**Kick-off: 48 V rectifier module for telecom power shelves**

Telecom operators run their sites from a 48 V battery bus. They need a plug-in mains rectifier that one technician can replace while the bus stays live. Four stand side by side in a 1U, 19-inch shelf and share the load. We expect to build 20,000 a year.

**Electrical**
- Input 220 V AC. Output 48 V nominal, 50 A, settable from 43 to 58 V.
- Loss at full load: at most 130 W.
- IEC 62368-1, with at least 6.4 mm creepage from mains to output.
- Running, warning and fault must show at the front.

**Environment**
- Indoor cabinet, inlet air up to 40 °C. Air passes from front to rear; the shelf supplies none.
- If one moving cooling part fails, full load continues and the air warms by at most 20 K.

**Fit (fixed by the shelf)**
- Bay opening 105.6 mm wide and 41.8 mm high. Each front face has 108 x 44 mm.
- A 3 mm post stands 3.8 mm out of the bay's right wall, 8 mm behind the module's face and 3.3 mm above the floor. The module may use it.
- The shrouded, floating socket starts 282 mm behind the face. It takes a centred card edge 73 mm wide and 1.6 mm thick, underside 6 mm above the floor, end 292 mm behind the face. It has 27 ways a side at 2.54 mm pitch and a key for a 2 mm slot between the 7th and 8th from the left. Mains is left of the key. Mating takes up to 100 N.

**Handling**
- Mass under 2 kg.
- Swap from the front with at most a cross-head screwdriver, no loose parts, and no cable or neighbour moved.
- Hand force at most 60 N. Release must move the module at least 5 mm off its socket.
- It must not enter upside down.
- In service, nothing stands more than 10 mm ahead of the face.

## Design

Positions are x from the module's middle, y back from the panel's face and z up from the underside, in mm.

## What the shelf and the load demand

The output is 48 × 50 = 2,400 W. At the 130 W limit, air that enters at 40 °C and warms by 20 K must flow at 130 / (1,135 × 20) = 5.7 l/s, even after one cooling failure. The other hard case is the socket: 100 N at mating against 60 N from the hand.

## Decisions

**1. Two 40 mm fans at the front.** Two, because one may fail. They can't stand at the rear: the card's top is at z = 7.6, which leaves 33.6 mm under a 41.2 mm case top. At the front, a fan on the panel's 1.2 mm flange reaches exactly 41.2 mm. A 0.8 mm cover over it would make 42.0 mm, more than the bay's 41.8, so the cover is notched over the fans.

**2. A lever that works on the bay's post.** A plain pull handle would put the full 100 N on the hand. The lever turns on a pivot at y = 10, z = 11. The post is 7.7 mm below the pivot and the finger tab 24.3 mm above it. If the post carries all 100 N, the hand gives 100 × 7.7 / 24.3 = 32 N, before friction and the slope of the hook. A hooked rear prong draws the module home and a short front prong pushes it out. At 60° open, the front prong holds the post's centre at y = 14.4 against 8 when home, so the module has moved 6.4 mm.

The lever is 2 mm S355 steel. With the module home, the hook's face leans 33° and turns the 100 N into 100 / cos 33° = 119 N. The rear prong is 3.9 mm wide at the throat, 3.9 mm from that force: 119 × 3.9 / (2 × 3.9² / 6) = 92 MPa, far below the 355 MPa yield. A half-sheared peg lands in a notch of the floor's lip and stops the swing.

**3. A captive screw as the lock.** An M3 screw in the lever's tab enters a nut in the panel. Six turns at 0.5 mm pitch withdraw it 3 mm and free it. Its neck keeps it in a tapped ferrule, so nothing comes loose. The ferrule's end also stops the shut lever on the panel.

**4. A stepped floor edge as the key.** A rebate 4 mm wide and 5.2 mm high runs along the lower right edge. The post's top is at 4.8 mm, so it passes with 0.4 mm to spare. Upside down, the post meets a full wall.

**5. Mains on the left, output on the right.** This follows the socket's order. The transformers and the relay that bridge the barrier have lead rows at least 14 mm apart, which leaves over 12 mm between their holes, so the copper can keep 6.4 mm there. At the card's key the neighbouring ways are only 2.54 mm apart, so some beside it must stay free of copper; which ones is still to be agreed with the shelf's maker.

**6. A bridgeless boost stage, then a resonant half bridge.** The boost stage holds two 470 µF capacitors near 400 V. The half bridge puts 200 V on a 16:4 transformer, which gives 50 V; frequency trims the output. Diodes at about 0.8 V would lose 50 × 0.8 = 40 W in the output rectifier. Four MOSFETs at 5.5 W lose 22 W.

**7. Two finned sinks in the air and one on the wall.** The mains-side devices stand on two finned sinks whose fin tips face each other 1 mm apart. Both sinks share one potential. The rectifiers can't have a third sink of that kind: it is 14 mm deep, 5 mm more than the 9 mm wall sink, and only 3.4 mm lies between the rectifiers' screw heads and the main transformer's 34 mm wide outline. The wall sink also passes heat into the case. A baffle closes much of the open lane beside the bridge sink, so that more air takes the fins.

**8. Film between live parts and steel.** Polycarbonate liners 0.25 mm thick cover the floor, left wall and roof. The roof liner's flap laps the floor liner by 6 mm. Its front edge lies 3.5 mm ahead of the live boost sink, which so keeps 3.8 mm from the bare cover.

**9. A board that floats until the wall sink is tight.** The board's 4 mm holes give its M3 screws 0.5 mm of play all round. The wall sink is drawn to the wall first, so the rectifiers' leads aren't strained. Two solder pins carry that sink on the board.

**10. A relay that lets a pulled module back in.** Straight on the mains, empty bulk capacitors would draw a surge at every plug-in and could arc at the socket, however long the technician waits. So the mains charges them through a 50 Ω PTC resistor, which holds the current to 311 / 50 = 6.2 A. A 16 A relay bridges the resistor once they are full, and the control opens it as soon as the mains drops, so that a module pushed straight back meets the resistor too. One charge puts 0.5 × 0.00094 × 311² = 45 J into the resistor and warms it by 23 K at 2 J/K. Both parts stand between the filter chokes and the card edge. The relay's coil is on the output side, 20 mm from the contacts.

## How each family is made at 20,000 a year

- **Base and cover:** galvanised DX51D, 1.0 and 0.8 mm, in progressive dies. Bend radii equal the thickness; extruded collars give the M3 threads more depth.
- **Front panel:** DC01, 1.2 mm. The guards are raised before their windows are pierced, so the windows keep their shape. Studs are welded on, then it is powder coated with the earth seats masked.
- **Brackets:** DC01, 1.2 mm, one bend each, laser-welded behind the panel.
- **Lever:** progressive die, zinc plated. The ferrule's seat is cut after bending.
- **Pivot sleeve:** cold-headed C10C, 2.3 mm long, so the 2 mm lever stays free when the screw is tight.
- **Sinks:** extruded 6063-T6, sawn, drilled and tapped, so each keeps one constant section.
- **Films, shim and thermal pads:** steel-rule dies; flat outlines, with one warm fold in each liner and the baffle.
- **Boards:** four-layer FR4 with 70 µm copper for power, plus a small lamp board. The power board is varnished against damp.

**Bought:** fans, lamps, semiconductors, magnetics, capacitors, the relay, its resistor and fasteners. The lamp plug has 1.5 mm pitch and the fan plugs 2 mm, so they can't be confused.

## Order of assembly

1. Press eight standoffs into the base and lay in the floor liner.
2. Screw devices and pads to their sinks, set the sinks and large parts on the board, solder and varnish.
3. Lower the board, screw the wall sink to the wall, then screw the board down.
4. Weld the studs to the panel, press the nuts into panel and pivot bracket, weld on the brackets and coat the whole; fit lamp board, shim, fans and wire saddles. Screw it to the base and plug in the leads.
5. Press the ferrule into the loose lever, pass the lever through its slot, and fit the pivot and lock screw.
6. Fit the cover with its liner and baffle. Test insulation and output.

## Check against the brief

| Target | Verdict |
|---|---|
| 50 A at 48 V; 43 to 58 V | To be tested |
| Loss at most 130 W | To be measured; the estimate is 129.5 W. Listed parts lose 112.3 W, and the rest of the board about 10 W. At full speed the fans would take 14 W and bring the loss to 136 W. So, unless a fan stops or the air gets too warm, the control holds them at 80% speed: 2 × 7 × 0.8³ = 7.2 W, and 112.3 + 7.2 + 10 = 129.5 W, at the cost of warmer air. The last 0.5 W hangs on the estimated 10 W, which must still be added up part by part. The missing bus switch comes on top: above 0.5 / 50² = 0.0002 Ω it breaks the limit, unless other losses are cut to make room for it |
| 20 K with one fan stopped | **Missed by estimate:** air flows back through the stopped fan and leaves about 5.3 l/s; with inlet air at 40 °C and the stopped fan's 7 W gone, 129 / (1,135 × 0.0053) = 21 K. A light flap behind each fan, shut when that fan stops, must bring the flow to 6 l/s, because a flap can also stick shut while both fans draw full power: 136 / (1,135 × 20) = 0.006 m³/s. It takes room near the wire saddles and some pressure. Only 9 mm lie between the fans and the board, too little for a flap as high as the fan to swing, so its division, hinges and pressure loss have still to be worked out. To be tested in both cases |
| Full load at 40 °C inlet | To be tested |
| Swap on a live bus; four share the load | Not shown: the model has no switch between output and bus, so empty output capacitors would draw a surge from the bus. That switch, its loss and the control that shares the load must be worked out before release |
| IEC 62368-1; creepage 6.4 mm | To be tested; creepage to be measured on the finished copper |
| Three states shown | Met: green, yellow and red lamps |
| Bay 105.6 x 41.8 | Met: 105 x 41.2, or 41.3 over the label |
| Face 108 x 44 | Met: 107.4 x 42.4 |
| Post and socket | Met: rebate clears by 0.4 mm; case ends at 281, card at 292 |
| Mass under 2 kg | About 1.7 kg estimated; to be weighed |
| Hand at most 60 N | To be tested; the estimated peak is 46 N, 6 mm from home |
| Release at least 5 mm | Met: 6.4 mm |
| Front swap, screwdriver only, no loose parts | Met: one captive cross-head screw; the card edge makes every connection, and the 107.4 mm face stays within its 108 mm, so no cable or neighbour moves |
| Not upside down | Met: the post reaches at least 3.8 − 0.6 = 3.2 mm into the case's outline |
| At most 10 mm ahead of the face | Met: 5.8 mm at the lock screw's head |

One further weak spot remains. The bulk capacitors carry an estimated 3.2 A of ripple against 3.6 A allowed at 65 °C, which is a thin margin. The air temperature beside them on one fan has yet to be worked out; above 65 °C they must give way to capacitors with a higher ripple rating. How soon the charging relay opens when a module is pulled is to be tested.

## Too warm on one fan

The model that follows has no flaps yet. They hold up release, for the missed 20 K, and so does the missing bus switch.

design.py (build123d, millimetres) builds the pieces and their assembly, and ends with product, the parts list, where each made piece names the folder of its shop programs. Its other words: bodies: what moves as one, the first standing still; joins: how the copies of a body hold; joints: a tree, each at 0 in the pose drawn; after: joints that move first; holds_by: the pair that keeps a setting, or hand, or load; stops: copies that meet at the end of a range; cables: drawn only; order: each copy with the way it comes from, and how far; show: about six seconds of the product at work; part_of: the larger machine; yearly: how many are made in a year; spec: the ratings, loads, sizes and flows of such a product; turn: leaves its place by turning; tools: tool points with their payload. Part 1 of 2:

FILE: design.py
"""48 V 50 A hot-swap rectifier module. x runs to the right, y from the panel's face to the rear, z up."""
import math

from build123d import *


# Case
CASE_W, CASE_H, CASE_D = 105, 41.2, 281
BASE_T, COVER_T = 1, 0.8  # each is bent over a radius of its own thickness
STEP_W, STEP_H = 4, 5.2  # rebate along the lower right edge: the bay's latch post runs in it
RECESS_Y, RECESS_ANGLE = 26.7, 35  # the right wall jogs in by STEP_W to make room for the lever
SEAM, RELIEF = 0.2, 1.2
LIP_TOP, LIP_KNEE = 15, 11.5  # the floor's lip rises to carry the pivot
TRAY_W, TRAY_D = 87, 40  # the panel's bottom flange, which carries the fans
TAB_X, TAB_W, TAB_Y, TAB_ANGLE = 21, 12, 35, 35  # floor tabs that step up onto that flange
NOTCH_W, NOTCH_D = 81, 31.5  # in the cover, over the fans
SKIRT_H, SKIRT_END, SKIRT_PLAY = 10, 278.5, 0.1  # the cover's flanges, inside the walls
COVER_SCREW_Z = 36
RIGHT_SCREWS_Y = (37, 159)
LEFT_SCREWS_Y = (*RIGHT_SCREWS_Y, 270)
GRILLE_Z, VENT, VENT_PITCH, VENT_COLUMNS, VENT_ROWS, VENT_Z = 6.6, 5, 5.85, 16, 5, 14.8  # rear grille
LUG_X, LUG_SCREW_Z, LUG_TOP, LUG_ROOT = 42, 12.5, 16.5, 277.5  # the floor's rear flange rises in two lugs for the grille's screws
WINDOW_W, WINDOW_GAP = 77, 2.5  # flange and grille close round the board's card at the mains' clearance
M3, M3_CORE, M3_PITCH, M3_CLEAR, M3_WIDE, COLLAR_H, CLINCH_D = 3, 2.5, 0.5, 3.2, 3.4, 1, 4.2
CSK_D, CSK_HEAD_H, CSK_HOLE = 5.5, 0.6, 4.4  # a thin countersunk M3 head for sheet
LABEL_W, LABEL_D, LABEL_T, LABEL_Y = 72, 44, 0.1, 66

# Front panel
PANEL_W, PANEL_H, PANEL_T, PANEL_CORNER, PANEL_BEND = 107.4, 42.4, 1.2, 2, 0.6
MID_Z = PANEL_H / 2
FANS_X = (-21.5, 20)
GUARD_D, GUARD_FLATS, RING_OUT, RING_IN, DISC_D, SPOKE_W, GUARD_RISE = 39, 36.4, 31, 26.4, 19, 2.3, 2.5
FAN, FAN_T, FAN_HOLES, FAN_HOLE, FAN_BORE, FAN_HUB, FAN_BLADES = 40, 28, 32, 3.5, 38, 19, 7  # fan 40 seat, holes of 3.5, 32 apart
FAN_SCREW_D, FAN_SCREW_HEAD, FAN_HEAD_H = 4, 5.9, 0.9
LED_X, LED_PITCH, LED_D, LED_HOLE, LED_LEGS = -46.5, 9, 5, 5.4, 2.54
LED_BOARD_W, LED_BOARD_H, LED_STUD_DROP, LED_LEG_HOLE = 7.6, 30.5, 15.5, 0.9
LED_WIRES_X, LED_WIRE_RISE = (-2.4, -0.8, 0.8, 2.4), 4.5
STUD_L, STUD_FLANGE, SPACER_L, TOOTHED_T = 12, 1, 5, 0.4
BRACKET_END, PIVOT_BRACKET_Z, CORNER_BRACKET_Z = 15, (3, 30), (33.2, 39.6)  # they tie the panel to both walls
SHIM_MARGIN, SHIM_HOLE = 0.3, 4.8  # the shim is as thick as the pegs' flanges
FAN_PLAY, FAN_LEAD_X, FAN_LEAD_Z = 1, 17, 13  # room behind a fan, and where its lead leaves it
SADDLES_X, SADDLE_Y, WIRE_PITCH, LANE_Z, RISE_Z = (-32.5, -9.5, 9.5, 32.5), 35, 1.2, 6.5, 17  # the leads' way, 5 clear of the mains side

# Lever: its fork takes a post of 3 mm on the bay's wall, 8 behind the panel's face and 3.3 above the floor
LEVER_T, LEVER_BEND, LEVER_PLAY, LEVER_SWING = 2, 1.6, 0.15, 60
PIVOT_Y, PIVOT_Z, SLEEVE_D, PIVOT_HOLE, PIVOT_SCREW_L = 10, 11, 5, 5.2, 8
HUB_BACK, HEEL_Y, HOOK_Z, ROOT_Z = 16, 13.5, 0.8, 7
HOOK_TIP, THROAT_REAR, THROAT_FRONT, THROAT_Z = 8.2, 11.4, 6.5, 5.8  # the rear prong hooks under the post and draws the module home
TOE_FRONT, TOE_TIP, TOE_Z = 1.8, 4.2, 4.3  # the short front prong pushes it out
PEG_D, PEG_H, PEG_ARM, PEG_ANGLE, PEG_SEAT = 3, 1, 6.8, 50, 1.7  # a half-sheared peg lands in a notch of the lip and stops the open lever
ARM_FRONT, ARM_BACK, HUB_TOP = -0.8, 6, 17
LOCK_X, LOCK_Z, LOCK_TAB_W, LOCK_GAP, LOCK_TURNS = 44.3, 35.3, 7, 1, 6
FERRULE_D, FERRULE_SEAT, FERRULE_RIM, FERRULE_LIP = 4.82, 4.75, 0.4, 0.7  # its end stops the shut lever
LOCK_L, LOCK_NECK = 6.5, 3.7  # the screw is captive by its neck
SLOT_W, SLOT_TOP = 3.2, 39.5
WASHER_W, WASHER_T = 6, 0.6

# Inside
BOARD_T, BOARD_Z, LINER_T, LINER_LAP = 1.6, 6, 0.25, 6
BOARD_LEFT, BOARD_RIGHT, BOARD_FRONT, BOARD_REAR = -50.3, 47, 39.5, 277.5
EARTH_SCREWS, FILTER_SCREW = [(-45.5, 271), (-12, 269), (-11, 236)], (-15, 156)  # they bond the case to earth, and the Y capacitors to the case
BONDS = [*EARTH_SCREWS, FILTER_SCREW]
STANDOFFS = [*BONDS, (-45.5, 47), (41.5, 47), (-45.5, 156), (41.5, 271)]
STANDOFF_D, FLOAT_HOLE, SPRING_T = 5.4, 4, 0.6  # the board floats on its screws until the wall sink is tight on the wall
BAFFLE_X, BAFFLE_Y, BAFFLE_Z, BAFFLE_FOOT, BAFFLE_T = (13, 35), 84, 24, 12, 0.5  # it shuts the open lane, so that the air takes the fins
DEVICE_W, DEVICE_H, DEVICE_T, DEVICE_LIFT, DEVICE_LEGS, DEVICE_BACK = 16, 21, 5, 4.5, 5.45, 2.4  # TO-247
DEVICE_SCREW_Z, DEVICE_PITCH, PAD_T, PAD_W, PAD_H, PAD_DROP = 19.3, 19, 0.5, 18.5, 24, 3.7
BOOST_SEATS, BRIDGE_SEATS, WALL_SEATS = 4, 2, 4
SINK_BASE, SINK_DEPTH, SINK_LIFT, FOOT_BACK, FOOT_W, FOOT_END = 4.5, 14, 3.5, 2, 6.5, 5
FIN_T, FIN_PITCH, FINS_BELOW, FINS_ABOVE, SCREW_LANE = 1, 3.1, 5, 4, 4.4
WALL_SINK_L, WALL_SINK_T, WALL_SINK_Y = 88, 9, 141.5
PIN_SPAN, PIN_D, PIN_L, PIN_KNURL = 80, 2, 5, 2.08  # the wall sink stands on two solder pins, which keep its load off the rectifiers' leads
WALL_SCREWS = [(-37, 27), (-17, 24.3), (17, 24.3), (37, 27)]  # along the wall sink from its middle, and height
TAP_DEPTH, DRILL_DEPTH, DRILL_ANGLE = 5.8, 6.7, 118
# The board ends in a keyed card edge, 1.6 thick at 2.54 pitch, which leads itself into the shelf's shrouded, floating socket
CARD_W, CARD_L, CARD_LEAD, BEVEL_L, BEVEL_ANGLE = 73, 11, 2.5, 1.1, 20
WAYS, WAY_PITCH, KEY_WAY, KEY_W, KEY_LEAD = 27, 2.54, 6.5, 2, 0.8

HALF = CASE_W / 2
LIP_X = HALF - STEP_W
TOP = BOARD_Z + BOARD_T
LEVER_X = LIP_X + LEVER_PLAY
SLEEVE_L = LEVER_T + 2 * LEVER_PLAY
LOCK_Y = -LOCK_GAP - LEVER_T
LEVER_MID = LEVER_X + LEVER_T / 2
SLOT_X = LEVER_MID + LEVER_PLAY
SWING = math.radians(LEVER_SWING)
SLOT_BOTTOM = PIVOT_Z - (PIVOT_Y - ARM_FRONT - (PIVOT_Y - PANEL_T) * math.cos(SWING)) / math.sin(SWING) - SEAM
PEG_SHUT, PEG_OPEN = (Vector(0, -1).rotate(Axis.Z, -angle) for angle in (PEG_ANGLE + LEVER_SWING, PEG_ANGLE))  # from the pivot, in y and z
PEG = Vector(PIVOT_Y, PIVOT_Z) + PEG_SHUT * PEG_ARM
NOTCH = Vector(PIVOT_Y, PIVOT_Z) + PEG_OPEN * PEG_ARM - PEG_OPEN.rotate(Axis.Z, 90) * (PEG_SEAT - PEG_D / 2) + Vector(PEG_SEAT, -PEG_SEAT)  # its corner
TONGUE_Z, TONGUE_TOP, TONGUE_TIP = STEP_H + 2 * BASE_T, CASE_H - 1.5, PANEL_T + 2
WALL_START, RELIEF_Z = RECESS_Y + 1, STEP_H - 1.5 * BASE_T
FAN_Y = PANEL_T + STUD_FLANGE
TAB_TIP, TAB_ROOT, FLOOR_START = FAN_Y + FAN_T + FAN_PLAY, TRAY_D + 5, TRAY_D + SEAM
LED_BOARD_Y = PANEL_T + STUD_FLANGE + SPACER_L
SINK_FACE = DEVICE_BACK + PAD_T
CARD_END = CASE_D + CARD_L
FAN_SCREWS = [(x + side * FAN_HOLES / 2, MID_Z + FAN_HOLES / 2) for x, side in zip(FANS_X, (-1, 1))]
FAN_PEGS = [(x - side * FAN_HOLES / 2, MID_Z + FAN_HOLES / 2) for x, side in zip(FANS_X, (-1, 1))]
UP = (Align.CENTER, Align.CENTER, Align.MIN)
DOWN = (Align.CENTER, Align.CENTER, Align.MAX)

# Mid-thickness lines of the bent sheets
BASE_SECTION = [(-HALF + BASE_T / 2, CASE_H), (-HALF + BASE_T / 2, BASE_T / 2), (LIP_X - BASE_T / 2, BASE_T / 2),
                (LIP_X - BASE_T / 2, STEP_H + BASE_T / 2), (HALF - BASE_T / 2, STEP_H + BASE_T / 2), (HALF - BASE_T / 2, CASE_H)]
TONGUE_SECTION = [(HALF - BASE_T / 2, WALL_START), (HALF - BASE_T / 2, RECESS_Y),
                  (LIP_X - BASE_T / 2, RECESS_Y - STEP_W / math.tan(math.radians(RECESS_ANGLE))), (LIP_X - BASE_T / 2, TONGUE_TIP)]
TAB_SECTION = [(TAB_ROOT, BASE_T / 2), (TAB_ROOT - 1.5, BASE_T / 2),
               (TAB_ROOT - 1.5 - PANEL_T / math.tan(math.radians(TAB_ANGLE)), PANEL_T + BASE_T / 2), (TAB_TIP, PANEL_T + BASE_T / 2)]
SKIRT_X, ROOF_Z = HALF - BASE_T - SKIRT_PLAY - COVER_T / 2, CASE_H - COVER_T / 2
ROOF_X = SKIRT_X - 1.5 * COVER_T
COVER_SECTION = [(-SKIRT_X, CASE_H - SKIRT_H), (-SKIRT_X, ROOF_Z), (SKIRT_X, ROOF_Z), (SKIRT_X, CASE_H - SKIRT_H)]
GRILLE_SECTION = [(SKIRT_END, ROOF_Z), (CASE_D - COVER_T / 2, ROOF_Z), (CASE_D - COVER_T / 2, GRILLE_Z)]
LUG_Y = CASE_D - COVER_T - BASE_T / 2
LUG_SECTION = [(LUG_ROOT, BASE_T / 2), (LUG_Y, BASE_T / 2), (LUG_Y, LUG_TOP)]
FLANGE_LEFT, FLANGE_RIGHT, FLANGE_TOP = -HALF + 3 * BASE_T, LIP_X - 3 * BASE_T, BOARD_Z - WINDOW_GAP
RELIEF_TOP = PANEL_T + PANEL_BEND + 0.3
TRAY_SECTION = [(PANEL_T / 2, RELIEF_TOP), (PANEL_T / 2, PANEL_T / 2), (TRAY_D, PANEL_T / 2)]
FOOT_Y, LEG_RIGHT, LEG_LEFT = 1.5 * PANEL_T, LIP_X - BASE_T - PANEL_T / 2, -SKIRT_X + COVER_T / 2 + SKIRT_PLAY + PANEL_T / 2
PIVOT_BRACKET = [(LEG_RIGHT, BRACKET_END), (LEG_RIGHT, FOOT_Y), (FANS_X[1] + FAN / 2 + 0.5, FOOT_Y)]
CORNER_BRACKET = [(LEG_LEFT, BRACKET_END), (LEG_LEFT, FOOT_Y), (LED_X + 3, FOOT_Y)]
CORNER_SCREW_Z = sum(CORNER_BRACKET_Z) / 2
LOCK_TAB_SECTION = [(LEVER_MID, 1), (LEVER_MID, LOCK_Y + LEVER_T / 2), (LOCK_X, LOCK_Y + LEVER_T / 2)]
LINER_X, LINER_Z, LINER_TOP, LINER_BEND = -HALF + BASE_T + LINER_T / 2, BASE_T + LINER_T / 2, CASE_H - SKIRT_H - 1, 1
LINER_SECTION = [(LINER_X, LINER_TOP), (LINER_X, LINER_Z), (LIP_X - 2.5 * BASE_T, LINER_Z)]  # stuck to the floor and the left wall, below the skirt
FLAP_X, CEILING = -SKIRT_X + COVER_T / 2 + LINER_T / 2, CASE_H - COVER_T - LINER_T
ROOF_LINER_SECTION = [(FLAP_X, LINER_TOP - LINER_LAP), (FLAP_X, CEILING + LINER_T / 2), (LIP_X - 0.5, CEILING + LINER_T / 2)]  # stuck to the roof and the left skirt
BAFFLE_SECTION = [(BAFFLE_Y, BAFFLE_Z), (BAFFLE_Y, CEILING - BAFFLE_T / 2), (BAFFLE_Y - BAFFLE_FOOT, CEILING - BAFFLE_T / 2)]
LINER_FRONT, LINER_HOLE, COLLAR_HOLE = BOARD_FRONT + 2.5, STANDOFF_D + 0.8, 4.6
ROOF_LINER_FRONT = BOARD_FRONT  # it reaches past the live boost sink by more than the mains' clearance
VENTS = [(x, z) for row in range(VENT_ROWS) for count in [VENT_COLUMNS - 1 + row % 2] for i in range(count)
         for x, z in [((i - (count - 1) / 2) * VENT_PITCH, VENT_Z + row * VENT_PITCH * math.sin(math.radians(60)))]
         if z > LUG_TOP or abs(x) < (WINDOW_W - VENT) / 2]
WINDOW = (WINDOW_W, 2 * (TOP + WINDOW_GAP - GRILLE_Z))  # about the grille's lower edge
ARM_TOP, TAB_BOTTOM = LOCK_Z + LOCK_TAB_W / 2, LOCK_Z - LOCK_TAB_W / 2
FORK = [(ARM_BACK, ARM_TOP, 2), (ARM_BACK + 2, HUB_TOP, 2), (HUB_BACK, HUB_TOP, 5), (HUB_BACK, ROOT_Z, 3),
        (HEEL_Y, HOOK_Z, 1.4), (HOOK_TIP, HOOK_Z, 1), (THROAT_REAR, THROAT_Z, 1.3),
        (THROAT_FRONT, THROAT_Z, 1.3), (TOE_TIP, TOE_Z, 1), (TOE_FRONT, TOE_Z, 1),
        (TOE_FRONT, ROOT_Z, 1), (ARM_FRONT, PIVOT_Z, 2.5), (ARM_FRONT, TAB_BOTTOM - LEVER_T, 1),
        (1.6, TAB_BOTTOM - LEVER_T, 0.9), (1.6, TAB_BOTTOM, 0.9)]  # y, z, corner radius; it ends in the tab's bend relief

# The board's large parts: leads as (x, y, diameter) about each part's middle, and where each stands
LEADS = {"Filter choke": [(x, y, 1.4) for x in (-9, 9) for y in (5, -5)],
         "Boost choke": [(3, y, 1.4) for y in (8, -8)],
         "Bulk capacitor": [(x, 0, 1.6) for x in (5, -5)],
         "Resonant choke": [(0, y, 1.8) for y in (-6, 6)],
         "Current transformer": [(-7, y, 1.8) for y in (-3.5, 3.5)] + [(7, y, 0.8) for y in (-4, 0)],
         "Sink pin": [(0, 0, 1.5)],
         "Main transformer": [(-14, y, 1.8) for y in (-10, 10)] + [(13, y, 2) for y in (-16, -11.5, -4.5, 0, 4.5, 11.5, 16)],
         "Gate transformer": [(-7, y, 0.8) for y in (-7, -2, 4, 7)] + [(7, y, 0.8) for y in (-3, 3)],
         "Flyback transformer": [(x, y, 0.8) for x in (-7.5, 7.5) for y in (-5, 5)],
         "Output choke": [(x, y, 2.4) for y in (-7, 7) for x in (-2.5, 2.5)],
         "Charging relay": [(x, y, 1) for x in (-12.5, -7.5, 12.5) for y in (-3.75, 3.75)],  # contacts on the left, coil on the right
         "Charging resistor": [(x, 0, 0.8) for x in (-2.5, 2.5)]}
LEADS["Switch MOSFET"] = LEADS["Rectifier MOSFET"] = [(x, 0, 1.2) for x in (-DEVICE_LEGS, 0, DEVICE_LEGS)]
LEADS["Boost diode"] = [(x, 0, 1.2) for x in (-DEVICE_LEGS, DEVICE_LEGS)]
HEADERS = [(42.5, y) for y in (57, 68, 79)]  # right fan, left fan, lamps
HEADER_PITCHES = (2, 2, 1.5)  # JST PH for the fans and JST ZH for the lamps, so that neither takes the other's plug
LEAD_PLAY, LEAD_L = 0.3, BOARD_T + 1.5
BOOST_SINK = Location((-26.9, 81, TOP), (0, 0, -90))
BRIDGE_SINK = Location((7.9, 100, TOP), (0, 0, 90))
WALL_SINK = Location((HALF - BASE_T - WALL_SINK_T - SINK_FACE, WALL_SINK_Y, TOP), (0, 0, -90))


def lip_edge(gap=0):
    """The top of the floor's lip beside the lever, from the front, as (y, z); with a gap, the edge of the wall's tongue over it."""
    low = TONGUE_Z - SEAM
    front = [(PANEL_T, LIP_TOP + gap)] if gap else [(PANEL_T, NOTCH.Y), (NOTCH.X, NOTCH.Y, PEG_SEAT), (NOTCH.X, LIP_TOP)]
    return [*front, (LIP_KNEE + gap, LIP_TOP + gap), (LIP_KNEE + LIP_TOP - low + gap, low + gap), (WALL_START - RELIEF, low + gap)]


def seats(count):
    """Where devices stand along a heat sink."""
    return [(i - (count - 1) / 2) * DEVICE_PITCH for i in range(count)]


def feet(count):
    """Where a finned sink is screwed to the board."""
    return [(side * (count * DEVICE_PITCH / 2 - FOOT_END), SINK_FACE + FOOT_BACK + FOOT_W / 2) for side in (-1, 1)]


DEVICES = [sink * Pos(x, 0) for sink, count in ((BOOST_SINK, BOOST_SEATS), (BRIDGE_SINK, BRIDGE_SEATS), (WALL_SINK, WALL_SEATS)) for x in seats(count)]
FEET = [sink * Pos(x, y) for sink, count in ((BOOST_SINK, BOOST_SEATS), (BRIDGE_SINK, BRIDGE_SEATS)) for x, y in feet(count)]
PINS = [(side * PIN_SPAN / 2, SINK_FACE + SINK_BASE / 2) for side in (-1, 1)]
PLACES = {"Sink pin": [WALL_SINK * Pos(x, y) for x, y in PINS],
          "Filter choke": [Pos(-35, y, TOP) for y in (236.5, 210.5)],
          "Boost choke": [Pos(-41, y, TOP) for y in (66, 101)],
          "Bulk capacitor": [Pos(-31.5, y, TOP) for y in (137.5, 174.5)],
          "Resonant choke": [Pos(16, 130.5, TOP)],
          "Current transformer": [Pos(23.5, 114, TOP)],
          "Main transformer": [Pos(15, 162, TOP)],
          "Gate transformer": [Pos(23.5, 97.5, TOP)],
          "Flyback transformer": [Pos(23.5, 51, TOP)],
          "Output choke": [Pos(37, 221, TOP)],
          "Charging relay": [Pos(-13, 253, TOP)],  # across the barrier, between two earth screws
          "Charging resistor": [Pos(-38, 254, TOP)],
          "Switch MOSFET": [DEVICES[i] for i in (3, 1, 5, 4)],
          "Boost diode": [DEVICES[i] for i in (2, 0)],
          "Rectifier MOSFET": DEVICES[6:]}


def rounded(corners):
    """A face from (u, v) or (u, v, radius) corners."""
    with BuildSketch(mode=Mode.PRIVATE) as outline:
        Polygon([c[:2] for c in corners], align=None)
        for u, v, r in (c for c in corners if len(c) == 3):
            fillet(outline.vertices().sort_by_distance((u, v))[0], r)
    face = outline.face()
    return face if face.normal_at().Z > 0 else -face


def bent(section, thickness, radius=None):
    """The section of a sheet that is bent along its mid-thickness line."""
    with BuildLine(mode=Mode.PRIVATE) as middle:
        FilletPolyline(section, radius=(radius or thickness) + thickness / 2)
    with BuildSketch(mode=Mode.PRIVATE) as sheet:
        trace(middle.line, thickness)
    return sheet.sketch


def cut_between(low, high):
    with Locations(low):
        Box(*(Vector(high) - Vector(low)), align=Align.MIN, mode=Mode.SUBTRACT)


def facing(point, normal):
    return Plane(point, z_dir=normal).location


def tapped_collar(thickness):
    """An extruded M3 collar at the current locations, whose z points out of the sheet's inner face."""
    Cylinder((M3 + thickness) / 2, COLLAR_H, align=UP)
    Cylinder(M3 / 2, 2 * max(thickness, COLLAR_H), mode=Mode.SUBTRACT)


def blind_hole(d, depth):
    """A drilled hole at the current locations, whose z points out of the face."""
    Cylinder(d / 2, depth, align=DOWN, mode=Mode.SUBTRACT)
    with Locations((0, 0, -depth)):
        Cone(0, d / 2, d / 2 / math.tan(math.radians(DRILL_ANGLE / 2)), align=DOWN, mode=Mode.SUBTRACT)

def blind_thread():
    Cylinder(M3 / 2, TAP_DEPTH, align=DOWN, mode=Mode.SUBTRACT)
    blind_hole(M3_CORE, DRILL_DEPTH)


WALL_SCREW_PLACES = [facing((HALF, WALL_SINK_Y + y, z), (1, 0, 0)) for y, z in WALL_SCREWS]
COVER_SCREW_PLACES = [facing((side * HALF, y, COVER_SCREW_Z), (side, 0, 0)) for side, ys in ((1, RIGHT_SCREWS_Y), (-1, LEFT_SCREWS_Y)) for y in ys]
TRAY_SCREW_PLACES = [facing((side * TAB_X, TAB_Y, 0), (0, 0, -1)) for side in (-1, 1)]
CORNER_SCREW_PLACE = facing((-HALF, PIVOT_Y, CORNER_SCREW_Z), (-1, 0, 0))
GRILLE_SCREW_PLACES = [facing((side * LUG_X, CASE_D, LUG_SCREW_Z), (0, 1, 0)) for side in (-1, 1)]

# Sheet metal

def make_base():
    with BuildPart() as base:
        with BuildSketch(Plane.XZ.offset(-PANEL_T)):
            add(bent(BASE_SECTION, BASE_T))
        extrude(amount=PANEL_T - CASE_D)
        # lever recess: the lip rises straight, and a tongue of the wall jogs in above it
        cut_between((LIP_X - BASE_T, 0, RELIEF_Z), (HALF, WALL_START, CASE_H))
        with BuildSketch(Plane.XY.offset(TONGUE_Z)):
            add(bent(TONGUE_SECTION, BASE_T))
        extrude(amount=TONGUE_TOP - TONGUE_Z)
        for gap, mode in ((SEAM, Mode.SUBTRACT), (0, Mode.ADD)):
            with BuildSketch(Plane.YZ.offset(LIP_X)):
                add(rounded([*lip_edge(gap), (WALL_START - RELIEF, 2 * BASE_T), (PANEL_T, 2 * BASE_T)]))
            extrude(amount=-BASE_T, mode=mode)
        with Locations(facing((LIP_X, PIVOT_Y, PIVOT_Z), (1, 0, 0))):
            Hole(M3_WIDE / 2, BASE_T)
        # notch for the panel's flange, and the two tabs that lie on it behind the fans
        cut_between((-TRAY_W / 2 - SEAM, 0, 0), (TRAY_W / 2 + SEAM, FLOOR_START, BASE_T))
        for x in (-TAB_X, TAB_X):
            cut_between((x - TAB_W / 2 - RELIEF, 0, 0), (x + TAB_W / 2 + RELIEF, TAB_ROOT, BASE_T))
            with BuildSketch(Plane.YZ.offset(x)):
                add(bent(TAB_SECTION, BASE_T))
            extrude(amount=TAB_W / 2, both=True)
            with Locations((x, TAB_Y, PANEL_T + BASE_T)):
                tapped_collar(BASE_T)
        # rear flange: low under the card, with a lug at each end
        cut_between((FLANGE_LEFT - BASE_T, LUG_ROOT, 0), (FLANGE_RIGHT + BASE_T, CASE_D, BASE_T))
        with BuildSketch(Plane.YZ.offset(FLANGE_LEFT)):
            add(bent(LUG_SECTION, BASE_T))
        extrude(amount=FLANGE_RIGHT - FLANGE_LEFT)
        cut_between((-WINDOW_W / 2, LUG_ROOT, FLANGE_TOP), (WINDOW_W / 2, CASE_D, LUG_TOP))
        with Locations(*[facing((x, LUG_Y - BASE_T / 2, LUG_SCREW_Z), (0, -1, 0)) for x in (-LUG_X, LUG_X)]):
            tapped_collar(BASE_T)
        with Locations(*WALL_SCREW_PLACES, *COVER_SCREW_PLACES, CORNER_SCREW_PLACE):
            CounterSinkHole(CSK_HOLE / 2, CSK_D / 2, BASE_T, 90)
        with Locations(*[(x, y, BASE_T) for x, y in STANDOFFS]):
            Hole(STANDOFF_D / 2, BASE_T)
    return base.part


def make_cover():
    with BuildPart() as cover:
        with BuildSketch(Plane.XZ.offset(-PANEL_T)):
            add(bent(COVER_SECTION, COVER_T))
        extrude(amount=PANEL_T - SKIRT_END)
        # over the lever's recess the roof runs flat to the full width
        cut_between((ROOF_X - COVER_T / 2, 0, 0), (HALF, WALL_START, CASE_H))
        with Locations((ROOF_X - COVER_T, PANEL_T, CASE_H - COVER_T)):
            Box(HALF - ROOF_X + COVER_T, WALL_START - RELIEF - PANEL_T, COVER_T, align=Align.MIN)
        cut_between((-NOTCH_W / 2, 0, 0), (NOTCH_W / 2, NOTCH_D, CASE_H))
        with Locations(*[place * Pos(0, 0, -BASE_T - SKIRT_PLAY - COVER_T) * Rot(180, 0, 0) for place in COVER_SCREW_PLACES]):
            tapped_collar(COVER_T)
        with Locations(CORNER_SCREW_PLACE):
            Hole(M3_WIDE / 2, BASE_T + SKIRT_PLAY + COVER_T)
        # rear grille
        with BuildSketch(Plane.YZ):
            add(bent(GRILLE_SECTION, COVER_T))
        extrude(amount=ROOF_X, both=True)
        with BuildSketch(Plane.XZ.offset(-CASE_D)):
            with Locations(*VENTS):
                Circle(VENT / 2)
            with Locations((0, GRILLE_Z)):
                RectangleRounded(*WINDOW, 0.5)
        extrude(amount=COVER_T, mode=Mode.SUBTRACT)
        with Locations(*GRILLE_SCREW_PLACES):
            CounterSinkHole(CSK_HOLE / 2, CSK_D / 2, COVER_T, 90)
    return cover.part


def guard_windows():
    """The eight openings of one fan guard, about its middle."""
    with BuildSketch(mode=Mode.PRIVATE) as windows:
        Circle(GUARD_D / 2)
        Rectangle(GUARD_D, GUARD_FLATS, mode=Mode.INTERSECT)
        Circle(RING_OUT / 2, mode=Mode.SUBTRACT)
        Circle(RING_IN / 2)
        Circle(DISC_D / 2, mode=Mode.SUBTRACT)
        for angle in (45, -45):
            Rectangle(2 * GUARD_D, SPOKE_W, rotation=angle, mode=Mode.SUBTRACT)
    return windows.sketch


def raise_guards():
    """Presses both guards forward out of the panel's face."""
    top, foot, shift = GUARD_FLATS / 2 - GUARD_RISE, GUARD_FLATS / 2, PANEL_T * math.tan(math.radians(22.5))
    with Locations(*[facing((x, 0, MID_Z), (0, -1, 0)) for x in FANS_X]):
        Cone(foot, top, GUARD_RISE, align=UP)
        with Locations((0, 0, -PANEL_T)):
            Cone(foot - shift, top - shift, GUARD_RISE, align=UP, mode=Mode.SUBTRACT)


def make_front_panel():
    with BuildPart() as panel:
        with BuildSketch(Plane.XZ):
            with Locations((0, MID_Z)):
                RectangleRounded(PANEL_W, PANEL_H, PANEL_CORNER)
            RectangleRounded(TRAY_W + 2 * RELIEF, 2 * RELIEF_TOP, 0.5, mode=Mode.SUBTRACT)
        extrude(amount=-PANEL_T)
        with BuildSketch(Plane.YZ):
            add(bent(TRAY_SECTION, PANEL_T, PANEL_BEND))
        extrude(amount=TRAY_W / 2, both=True)
        raise_guards()
        with BuildSketch(Plane.XZ.offset(-PANEL_T)):
            with Locations(*[(x, MID_Z) for x in FANS_X]):
                add(guard_windows())
            with GridLocations(0, LED_PITCH, 1, 3), Locations((LED_X, MID_Z)):
                Circle(LED_HOLE / 2)
            with Locations((SLOT_X, SLOT_BOTTOM)):
                Rectangle(SLOT_W, SLOT_TOP - SLOT_BOTTOM, align=(Align.CENTER, Align.MIN))
            with Locations((LOCK_X, LOCK_Z)):
                Circle(CLINCH_D / 2)
        extrude(amount=PANEL_T + GUARD_RISE, mode=Mode.SUBTRACT)
        with Locations(*[facing((x, 0, z), (0, -1, 0)) for x, z in FAN_SCREWS]):
            CounterSinkHole(CSK_HOLE / 2, FAN_SCREW_HEAD / 2, PANEL_T, 90)
        with Locations(*TRAY_SCREW_PLACES):
            CounterSinkHole(CSK_HOLE / 2, CSK_D / 2, PANEL_T, 90)
    return panel.part


def make_pivot_bracket():
    with BuildPart() as bracket:
        with BuildSketch(Plane.XY.offset(PIVOT_BRACKET_Z[0])):
            add(bent(PIVOT_BRACKET, PANEL_T, PANEL_BEND))
        extrude(amount=PIVOT_BRACKET_Z[1] - PIVOT_BRACKET_Z[0])
        with Locations(facing((LEG_RIGHT, PIVOT_Y, PIVOT_Z), (1, 0, 0))):
            Hole(CLINCH_D / 2, PANEL_T)
    return bracket.part


def make_corner_bracket():
    with BuildPart() as bracket:
        with BuildSketch(Plane.XY.offset(CORNER_BRACKET_Z[0])):
            add(bent(CORNER_BRACKET, PANEL_T, PANEL_BEND))
        extrude(amount=CORNER_BRACKET_Z[1] - CORNER_BRACKET_Z[0])
        with Locations(facing((LEG_LEFT + PANEL_T / 2, PIVOT_Y, CORNER_SCREW_Z), (1, 0, 0))):
            tapped_collar(PANEL_T)
    return bracket.part


def make_lever():
    bend_start = LOCK_Y + LEVER_T + LEVER_BEND
    with BuildPart() as lever:
        with BuildSketch(Plane.YZ.offset(LEVER_X)):
            add(rounded([(bend_start, ARM_TOP), *FORK, (bend_start, TAB_BOTTOM)]))
            with Locations((PIVOT_Y, PIVOT_Z)):
                Circle(PIVOT_HOLE / 2, mode=Mode.SUBTRACT)
        extrude(amount=LEVER_T)
        with Locations(facing((LEVER_X, PEG.X, PEG.Y), (-1, 0, 0))):
            Cylinder(PEG_D / 2, PEG_H, align=UP)
            with Locations((0, 0, -LEVER_T)):
                Cylinder(PEG_D / 2, PEG_H, align=UP, mode=Mode.SUBTRACT)
        # the tab, bent across the panel's face
        with BuildSketch(Plane.XY.offset(TAB_BOTTOM)):
            add(bent(LOCK_TAB_SECTION, LEVER_T, LEVER_BEND))
        extrude(amount=LOCK_TAB_W)
        with Locations(facing((LOCK_X, LOCK_Y, LOCK_Z), (0, 1, 0))):
            Cylinder(LOCK_TAB_W / 2, LEVER_T, align=UP)
            Cylinder(FERRULE_SEAT / 2, LEVER_T, align=UP, mode=Mode.SUBTRACT)
    return lever.part


def make_pivot_sleeve():
    with BuildPart() as sleeve:
        Cylinder(SLEEVE_D / 2, SLEEVE_L, align=UP)
        Hole(M3_CLEAR / 2)
    return sleeve.part


# Die-cut films

def make_label():
    with BuildPart() as label:
        with BuildSketch():
            RectangleRounded(LABEL_W, LABEL_D, 2)
        extrude(amount=LABEL_T)
    return label.part


def make_floor_liner():
    with BuildPart() as liner:
        with BuildSketch(Plane.XZ.offset(-LINER_FRONT)):
            add(bent(LINER_SECTION, LINER_T, LINER_BEND))
        extrude(amount=LINER_FRONT - BOARD_REAR)
        for x in (-TAB_X, TAB_X):
            cut_between((x - TAB_W / 2 - RELIEF, LINER_FRONT, 0), (x + TAB_W / 2 + RELIEF, TAB_ROOT - 1, BOARD_Z))
        with Locations(*[(x, y, BASE_T + LINER_T) for x, y in STANDOFFS]):
            Hole(LINER_HOLE / 2, LINER_T)
    return liner.part


def make_roof_liner():
    with BuildPart() as liner:  # its flap comes down with the cover and laps the floor liner
        with BuildSketch(Plane.XZ.offset(-ROOF_LINER_FRONT)):
            add(bent(ROOF_LINER_SECTION, LINER_T, LINER_BEND))
        extrude(amount=ROOF_LINER_FRONT - BOARD_REAR)
        with Locations(*[facing((FLAP_X + LINER_T / 2, y, COVER_SCREW_Z), (1, 0, 0)) for y in LEFT_SCREWS_Y if y > ROOF_LINER_FRONT]):
            Hole(COLLAR_HOLE / 2, LINER_T)
    return liner.part


def make_air_baffle():
    with BuildPart() as baffle:
        with BuildSketch(Plane.YZ.offset(BAFFLE_X[0])):
            add(bent(BAFFLE_SECTION, BAFFLE_T, LINER_BEND))
        extrude(amount=BAFFLE_X[1] - BAFFLE_X[0])
    return baffle.part


def shim_outline():
    """The rim of the fans' shim, in x and z; it stands above the flange's bend."""
    left, right = FANS_X[0] - FAN / 2 - SHIM_MARGIN, FANS_X[1] + FAN / 2 + SHIM_MARGIN
    low, high, corner = PANEL_T + PANEL_BEND, MID_Z + FAN / 2, (FAN - FAN_HOLES) / 2
    return [(left, low, corner), (right, low, corner), (right, high, corner), (left, high, corner)]


def shim_window():
    with BuildSketch(mode=Mode.PRIVATE) as window:
        Circle(FAN_BORE / 2)
        Rectangle(FAN_BORE, GUARD_FLATS, mode=Mode.INTERSECT)
    return window.face()


def make_fan_shim():
    with BuildPart() as shim:  # it closes the gap between the panel and the fans
        with BuildSketch():
            add(rounded(shim_outline()))
            with Locations(*[(x, MID_Z) for x in FANS_X]):
                add(shim_window(), mode=Mode.SUBTRACT)
            with Locations(*FAN_SCREWS, *FAN_PEGS):
                Circle(SHIM_HOLE / 2, mode=Mode.SUBTRACT)
        extrude(amount=STUD_FLANGE)
    return shim.part


def make_thermal_pad():
    with BuildPart() as pad:  # about its screw
        with BuildSketch():
            with Locations((0, -PAD_DROP)):
                RectangleRounded(PAD_W, PAD_H, 1)
            Circle(M3_CLEAR / 2, mode=Mode.SUBTRACT)
        extrude(amount=PAD_T)
    return pad.part


# Heat sinks: they run along x, and their devices stand on y = 0

def fins(root, tip, heights):
    """Corners of a row of fins, from the lowest up."""
    return [corner for z in heights for corner in
            ((root, z - FIN_T / 2, 0.8), (tip, z - FIN_T / 2, 0.4), (tip, z + FIN_T / 2, 0.4), (root, z + FIN_T / 2, 0.8))]


def finned_section():
    heights = sorted(DEVICE_SCREW_Z + side * (SCREW_LANE / 2 + i * FIN_PITCH) for side, count in ((-1, FINS_BELOW), (1, FINS_ABOVE)) for i in range(count))
    foot, tip = SINK_FACE + FOOT_BACK, SINK_FACE + SINK_DEPTH
    low, high = fins(foot + FOOT_W, tip, heights[:2]), fins(SINK_FACE + SINK_BASE, tip, heights[2:])
    return [(SINK_FACE, SINK_LIFT, 0.5), (foot, SINK_LIFT, 0.5), (foot, 0, 0.5), (foot + FOOT_W, 0, 0.5), *low[:-1],
            (SINK_FACE + SINK_BASE, low[-1][1], 0.8), *high[:-1], (SINK_FACE, high[-1][1], 0.5)]


def wall_section():
    """A plate with three fins, and a rib that lies on the case's wall."""
    root, wall, rib_low, rib_high, top = SINK_FACE + SINK_BASE, SINK_FACE + WALL_SINK_T, 13.8, 22.8, 28
    low = fins(root, wall - 0.5, [SINK_LIFT + FIN_T / 2 + i * 3.4 for i in range(3)])
    return [(SINK_FACE, SINK_LIFT, 0.5), *low[1:], (root, rib_low, 0.8), (wall, rib_low, 0.5), (wall, rib_high, 0.5),
            (root - 1.5, rib_high, 0.8), (root - 1.5, top, 0.5), (SINK_FACE, top, 0.5)]


def finned_sink(count):
    with BuildPart() as sink:
        with BuildSketch(Plane.YZ):
            add(rounded(finned_section()))
        extrude(amount=count * DEVICE_PITCH / 2, both=True)
        with Locations(*[facing((x, SINK_FACE, DEVICE_SCREW_Z), (0, -1, 0)) for x in seats(count)]):
            Hole(M3 / 2, SINK_BASE + 1)
        with Locations(*[facing((x, y, 0), (0, 0, -1)) for x, y in feet(count)]):
            blind_thread()
    return sink.part


def make_boost_sink():
    return finned_sink(BOOST_SEATS)


def make_bridge_sink():
    return finned_sink(BRIDGE_SEATS)

def make_wall_sink():
    with BuildPart() as sink:
        with BuildSketch(Plane.YZ):
            add(rounded(wall_section()))
        extrude(amount=WALL_SINK_L / 2, both=True)
        with Locations(*[facing((x, SINK_FACE, DEVICE_SCREW_Z), (0, -1, 0)) for x in seats(WALL_SEATS)]):
            Hole(M3 / 2)
        with Locations(*[facing((x, SINK_FACE + WALL_SINK_T, z - TOP), (0, 1, 0)) for x, z in WALL_SCREWS]):
            blind_thread()
        with Locations(*[facing((x, y, SINK_LIFT), (0, 0, -1)) for x, y in PINS]):
            blind_hole(PIN_D, PIN_L + 1)
    return sink.part


# Bare boards

def lead_holes(part, place):
    return [(*tuple((place * Pos(x, y)).position)[:2], d + LEAD_PLAY) for x, y, d in LEADS[part]]


def way_x(way):
    """Where a way of the card edge lies."""
    return (way - WAYS // 2) * WAY_PITCH


def board_outline():
    """The main board's rim; the card has chamfered corners and a key slot with a flared mouth."""
    half, left, right = CARD_W / 2, way_x(KEY_WAY) - KEY_W / 2, way_x(KEY_WAY) + KEY_W / 2
    side = [(half, BOARD_REAR, 1), (half, CARD_END - CARD_LEAD), (half - CARD_LEAD, CARD_END)]
    key = [(right + KEY_LEAD, CARD_END), (right, CARD_END - KEY_LEAD), (right, CASE_D, 0.9), (left, CASE_D, 0.9), (left, CARD_END - KEY_LEAD), (left - KEY_LEAD, CARD_END)]
    return rounded([(BOARD_LEFT, BOARD_FRONT), (BOARD_RIGHT, BOARD_FRONT), (BOARD_RIGHT, BOARD_REAR), *side, *key,
                    *[(-x, *rest) for x, *rest in side[::-1]], (BOARD_LEFT, BOARD_REAR)])


SINK_SCREWS = [tuple(foot.position)[:2] for foot in FEET]
LED_BOARD_MID = LED_BOARD_H / 2 - LED_STUD_DROP - LED_BOARD_W / 2


def make_main_board():
    with BuildPart() as board:
        with BuildSketch():
            add(board_outline())
            holes = [hole for part, places in PLACES.items() for place in places for hole in lead_holes(part, place)]
            holes += [(x, y, FLOAT_HOLE) for x, y in STANDOFFS] + [(x, y, M3_CLEAR) for x, y in SINK_SCREWS]
            for size in {d for _, _, d in holes}:
                with Locations(*[(x, y) for x, y, d in holes if d == size]):
                    Circle(size / 2, mode=Mode.SUBTRACT)
        extrude(amount=BOARD_T)
        with BuildSketch(Plane.YZ):
            drop = BEVEL_L * math.tan(math.radians(BEVEL_ANGLE))
            Polygon((CARD_END, 0), (CARD_END, drop), (CARD_END - BEVEL_L, 0), align=None)
            Polygon((CARD_END, BOARD_T), (CARD_END - BEVEL_L, BOARD_T), (CARD_END, BOARD_T - drop), align=None)
        extrude(amount=CARD_W / 2, both=True, mode=Mode.SUBTRACT)
    return board.part


def make_led_board():
    with BuildPart() as board:  # about the middle LED
        with BuildSketch():
            with Locations((0, LED_BOARD_MID)):
                Rectangle(LED_BOARD_W, LED_BOARD_H)
            with GridLocations(LED_LEGS, LED_PITCH, 2, 3):
                Circle(LED_LEG_HOLE / 2, mode=Mode.SUBTRACT)
            with Locations((0, -LED_STUD_DROP)):
                Circle(M3_CLEAR / 2, mode=Mode.SUBTRACT)
        extrude(amount=BOARD_T)
    return board.part


# Bought: fan, lamps and the board's large parts

def make_fan_frame():
    corner, flange = (FAN - FAN_HOLES) / 2, 3.5
    with BuildPart() as frame:  # the inlet lies on z = 0
        with BuildSketch():
            RectangleRounded(FAN, FAN, corner)
        extrude(amount=FAN_T)
        with BuildSketch(Plane.XY.offset(flange)):  # pockets between the barrel and the corner posts
            Rectangle(FAN, FAN)
            Circle(FAN / 2 + 2, mode=Mode.SUBTRACT)
            with GridLocations(FAN_HOLES, FAN_HOLES, 2, 2):
                Circle(corner - 0.1, mode=Mode.SUBTRACT)
        extrude(amount=FAN_T - 2 * flange, mode=Mode.SUBTRACT)
        Hole(FAN_BORE / 2)
        with GridLocations(FAN_HOLES, FAN_HOLES, 2, 2):
            Hole(FAN_HOLE / 2)
        with BuildSketch(Plane.XY.offset(FAN_T)):  # motor's base and struts
            Circle(FAN_HUB / 2)
            for angle in (45, -45):
                Rectangle(FAN_BORE + 1, 1.6, rotation=angle)
        extrude(amount=-3)
    return frame.part


def make_fan_rotor():
    with BuildPart() as blade:
        for radius, chord, lean in ((FAN_HUB / 2 - 1, 17, 68), (FAN_BORE / 2, 22, 45)):
            with BuildSketch(Plane.YZ.offset(radius)):
                with Locations((0, 10)):
                    Rectangle(chord, 0.9, rotation=lean)
        loft()
        Cylinder(FAN_BORE / 2 - 0.5, FAN_T, align=UP, mode=Mode.INTERSECT)
    with BuildPart() as rotor:
        with Locations((0, 0, 1)):
            Cylinder(FAN_HUB / 2, FAN_T - 4.3, align=UP)
        fillet(rotor.edges().group_by(Axis.Z)[0], 1.5)
        with PolarLocations(0, FAN_BLADES):
            add(blade.part)
    return rotor.part


def make_led():
    with BuildPart() as led:
        Cylinder(LED_D / 2, 8.6, align=UP)
        fillet(led.edges().group_by(Axis.Z)[-1], LED_D / 2 - 0.05)
        Cylinder(2.9, 1, align=UP)
        with GridLocations(LED_LEGS, 0, 2, 1):
            Box(0.5, 0.5, 4, align=DOWN)
    return led.part


def add_leads(part):
    for x, y, d in LEADS[part]:
        with Locations((x, y)):
            Cylinder(d / 2, LEAD_L, align=DOWN)


def to247(part):
    with BuildPart() as device:
        with Locations((0, DEVICE_BACK, DEVICE_LIFT)):
            Box(DEVICE_W, DEVICE_T, DEVICE_H, align=(Align.CENTER, Align.MAX, Align.MIN))
        with Locations(facing((0, 0, DEVICE_SCREW_Z), (0, 1, 0))):
            Hole(1.8)
        with Locations(*[(x, y) for x, y, _ in LEADS[part]]):
            Box(2.2, 1.2, DEVICE_LIFT, align=UP)
        add_leads(part)
    return device.part


def toroid(part, outer, width, base, turn=0):
    """A wound ring that stands on a plate."""
    with BuildPart() as choke:
        with BuildSketch(Plane.XZ):
            with Locations((0, outer / 3 + 0.5)):
                RectangleRounded(width, outer / 3 - 1, outer / 8)
        revolve(axis=Axis.X)
    with BuildPart() as whole:
        with Locations(Location((0, 0, outer / 2 + 0.5), (0, 0, turn))):
            add(choke.part)
        Box(*base, 2, align=UP)
        add_leads(part)
    return whole.part


def ferrite(part, width, depth, height):
    """A pair of E cores round a wound bobbin."""
    with BuildPart() as core:
        with Locations((0, 0, 2)):
            Box(width * 0.55, depth, height - 2, align=UP)
        with BuildSketch(Plane.XY.offset(height * 0.22)):
            RectangleRounded(width * 0.9, depth * 0.75, min(width, depth) / 4)
        extrude(amount=height * 0.6)
        Box(width, depth, 2, align=UP)
        add_leads(part)
    return core.part


def cased(part, width, depth, height):
    """A part in a plain moulded case."""
    with BuildPart() as case:
        Box(width, depth, height, align=UP)
        add_leads(part)
    return case.part


def make_bulk_capacitor():
    with BuildPart() as can:
        Cylinder(17.5, 30, align=UP)
        fillet(can.edges().filter_by(GeomType.CIRCLE), 1.5)
        add_leads("Bulk capacitor")
    return can.part


def make_sink_pin():
    with BuildPart() as pin:  # its collar stands on the board
        Cylinder(1.5, SINK_LIFT, align=UP)
        Cylinder(PIN_KNURL / 2, SINK_LIFT + PIN_L, align=UP)
        add_leads("Sink pin")
    return pin.part


def make_wire_saddle():
    with BuildPart() as saddle:
        Box(10, 7.5, 1.2, align=UP)
        with BuildSketch(Plane.YZ):
            with Locations((0, 5)):
                RectangleRounded(7.5, 9, 1.5)
                RectangleRounded(5.5, 7, 0.5, mode=Mode.SUBTRACT)
        extrude(amount=2, both=True)
    return saddle.part


# Bought: fasteners

def screw(length, head, d=M3, neck=0):
    """A cross-recessed screw; head lists the (radius, z, corner radius) of its head, from the shank to the axis."""
    under, top = head[0][1], head[-1][1]
    shank = [(0, -length), (d / 2 - 0.35, -length), (d / 2, 0.35 - length)]
    shank += [(d / 2, -neck), (1.1, -neck), (1.1, under)] if neck else [(d / 2, under)]
    with BuildPart() as part:
        with BuildSketch(Plane.XZ):
            add(rounded(shank + head))
        revolve(axis=Axis.Z)
        for plane in (Plane.XZ, Plane.YZ):
            with BuildSketch(plane):
                Polygon((-1.7, top), (-0.5, top - 1.6), (0.5, top - 1.6), (1.7, top), align=None)
            extrude(amount=0.35, both=True, mode=Mode.SUBTRACT)
    return part.part


PAN_HEAD = [(2.8, 0), (2.8, 2.4, 1.3), (0, 2.4)]
WAFER_HEAD = [(2.7, 0), (2.7, 1, 0.6), (0, 1)]


def flat_head(d, height):
    return [(d / 2 - height, -height), (d / 2, 0), (0, 0)]


def tube(bore, *steps):
    """A ring of (diameter, from z, to z) steps."""
    with BuildPart() as ring:
        for d, low, high in steps:
            with Locations((0, 0, low)):
                Cylinder(d / 2, high - low, align=UP)
        Hole(bore / 2)
    return ring.part


def make_lock_ferrule():
    with BuildPart() as ferrule:  # its lip is tapped M3, and the screw runs through it until its neck is free; drawn at the thread's core
        add(tube(2.4, (5.8, 0, FERRULE_RIM), (FERRULE_D, LOCK_Y, 0)))
        with Locations((0, 0, FERRULE_RIM - FERRULE_LIP)):
            Cylinder(1.7, LOCK_L, align=DOWN, mode=Mode.SUBTRACT)
    return ferrule.part


def weld_stud(length):
    with BuildPart() as stud:
        Cylinder(2.25, STUD_FLANGE, align=UP)
        Cylinder(M3 / 2, length, align=UP)
        chamfer(stud.edges().group_by(Axis.Z)[-1], 0.3)
    return stud.part


def make_nut():
    with BuildPart() as nut:
        with BuildSketch():
            RegularPolygon(2.75, 6, major_radius=False, rotation=90)
            Circle(M3 / 2, mode=Mode.SUBTRACT)
        extrude(amount=2.4)
    return nut.part


def make_square_washer():
    with BuildPart() as washer:
        with BuildSketch():
            RectangleRounded(WASHER_W, WASHER_W, 0.4)
            Circle(M3_CLEAR / 2, mode=Mode.SUBTRACT)
        extrude(amount=WASHER_T)
    return washer.part


if __name__ == "__main__":
    def rearward(x, y, z):
        return Location((x, y, z), (-90, 0, 0))

    def forward(x, y, z):
        return Location((x, y, z), (90, 0, 0))

    def on_pivot(x):
        return Location((x, PIVOT_Y, PIVOT_Z), (0, 90, 0))

    led, peg, pad, fan_frame, fan_rotor = make_led(), weld_stud(6), make_thermal_pad(), make_fan_frame(), make_fan_rotor()
    case_screw, board_screw, device_screw = screw(5, flat_head(CSK_D, CSK_HEAD_H)), screw(6, PAN_HEAD), screw(12, WAFER_HEAD)
    fan_screw, standoff = screw(10, flat_head(FAN_SCREW_HEAD, FAN_HEAD_H), FAN_SCREW_D), tube(M3, (STANDOFF_D, 0, BOARD_Z))
    switch, diode, rectifier = to247("Switch MOSFET"), to247("Boost diode"), to247("Rectifier MOSFET")
    filter_choke, boost_choke = toroid("Filter choke", 25, 14, (25, 15), 90), toroid("Boost choke", 31, 16, (16, 20))
    bulk_capacitor, saddle, sink_pin, spring_washer = make_bulk_capacitor(), make_wire_saddle(), make_sink_pin(), tube(M3_CLEAR, (7, 0, SPRING_T))
    clinch_nut, toothed_washer = tube(M3, (6.3, 0, 1.5), (CLINCH_D, -0.9, 0)), tube(M3_CLEAR, (6, 0, TOOTHED_T))

    assembly = Compound(children=[
        Location() * make_base(),  # Base-1
        Location() * make_cover(),  # Cover-1
        Location() * make_front_panel(),  # Front panel-1
        Location() * make_pivot_bracket(),  # Pivot bracket-1
        Location() * make_corner_bracket(),  # Corner bracket-1
        Pos(0, LABEL_Y, CASE_H) * make_label(),  # Label-1
        *[place * case_screw for place in WALL_SCREW_PLACES + COVER_SCREW_PLACES + TRAY_SCREW_PLACES + GRILLE_SCREW_PLACES + [CORNER_SCREW_PLACE]],  # Case screw
        Location() * make_lever(),  # Lever-1
        on_pivot(LIP_X) * make_pivot_sleeve(),  # Pivot sleeve-1
        on_pivot(LIP_X + SLEEVE_L) * make_square_washer(),  # Square washer-1
        on_pivot(LIP_X + SLEEVE_L + WASHER_T) * screw(PIVOT_SCREW_L, WAFER_HEAD),  # Pivot screw-1
        on_pivot(LEG_RIGHT - PANEL_T / 2) * Rot(180, 0, 0) * clinch_nut,  # Pivot nut-1
        forward(LOCK_X, LOCK_Y, LOCK_Z) * make_lock_ferrule(),  # Lock ferrule-1
        forward(LOCK_X, LOCK_Y - FERRULE_RIM, LOCK_Z) * screw(LOCK_L, PAN_HEAD, neck=LOCK_NECK),  # Lock screw-1
        rearward(LOCK_X, PANEL_T, LOCK_Z) * clinch_nut,  # Lock nut-1
        forward(0, FAN_Y, 0) * make_fan_shim(),  # Fan shim-1
        *[rearward(x, FAN_Y, MID_Z) * fan_frame for x in FANS_X],  # Fan frame
        *[rearward(x, FAN_Y, MID_Z) * fan_rotor for x in FANS_X],  # Fan rotor
        *[forward(x, 0, z) * fan_screw for x, z in FAN_SCREWS],  # Fan screw
        *[rearward(x, PANEL_T, z) * peg for x, z in FAN_PEGS],  # Fan peg
        *[Pos(x, SADDLE_Y, PANEL_T) * saddle for x in SADDLES_X],  # Wire saddle
        rearward(LED_X, PANEL_T, MID_Z - LED_STUD_DROP) * weld_stud(STUD_L),  # Weld stud-1
        rearward(LED_X, PANEL_T + STUD_FLANGE, MID_Z - LED_STUD_DROP) * tube(M3_CLEAR, (6, 0, SPACER_L)),  # LED spacer-1
        forward(LED_X, LED_BOARD_Y + BOARD_T, MID_Z) * make_led_board(),  # LED board-1
        rearward(LED_X, LED_BOARD_Y + BOARD_T, MID_Z - LED_STUD_DROP) * toothed_washer,  # Toothed washer-1
        rearward(LED_X, LED_BOARD_Y + BOARD_T + TOOTHED_T, MID_Z - LED_STUD_DROP) * make_nut(),  # LED nut-1
        forward(LED_X, LED_BOARD_Y, MID_Z + LED_PITCH) * led,  # Green LED-1
        forward(LED_X, LED_BOARD_Y, MID_Z) * led,  # Yellow LED-1
        forward(LED_X, LED_BOARD_Y, MID_Z - LED_PITCH) * led,  # Red LED-1
        *[Pos(x, y) * standoff for x, y in STANDOFFS],  # Standoff
        Location() * make_floor_liner(),  # Floor liner-1
        Location() * make_roof_liner(),  # Roof liner-1
        Location() * make_air_baffle(),  # Air baffle-1
        Pos(0, 0, BOARD_Z) * make_main_board(),  # Main board-1
        *[Pos(*at, TOP) * toothed_washer for at in BONDS],  # Toothed washer
        *[Pos(*at, TOP + TOOTHED_T) * spring_washer for at in BONDS],  # Spring washer
        *[Pos(*at, TOP + (TOOTHED_T + SPRING_T) * (at in BONDS)) * board_screw for at in STANDOFFS],  # Board screw
        *[foot * Location((0, 0, -BOARD_T), (180, 0, 0)) * board_screw for foot in FEET],  # Sink screw
        BOOST_SINK * make_boost_sink(),  # Boost sink-1
        BRIDGE_SINK * make_bridge_sink(),  # Bridge sink-1
        WALL_SINK * make_wall_sink(),  # Wall sink-1
        *[place * forward(0, SINK_FACE, DEVICE_SCREW_Z) * pad for place in DEVICES],  # Thermal pad
        *[place * forward(0, DEVICE_BACK - DEVICE_T, DEVICE_SCREW_Z) * spring_washer for place in DEVICES],  # Spring washer
        *[place * forward(0, DEVICE_BACK - DEVICE_T - SPRING_T, DEVICE_SCREW_Z) * device_screw for place in DEVICES],  # Device screw
        *[place * switch for place in PLACES["Switch MOSFET"]],  # Switch MOSFET
        *[place * diode for place in PLACES["Boost diode"]],  # Boost diode
        *[place * rectifier for place in PLACES["Rectifier MOSFET"]],  # Rectifier MOSFET
        *[place * filter_choke for place in PLACES["Filter choke"]],  # Filter choke
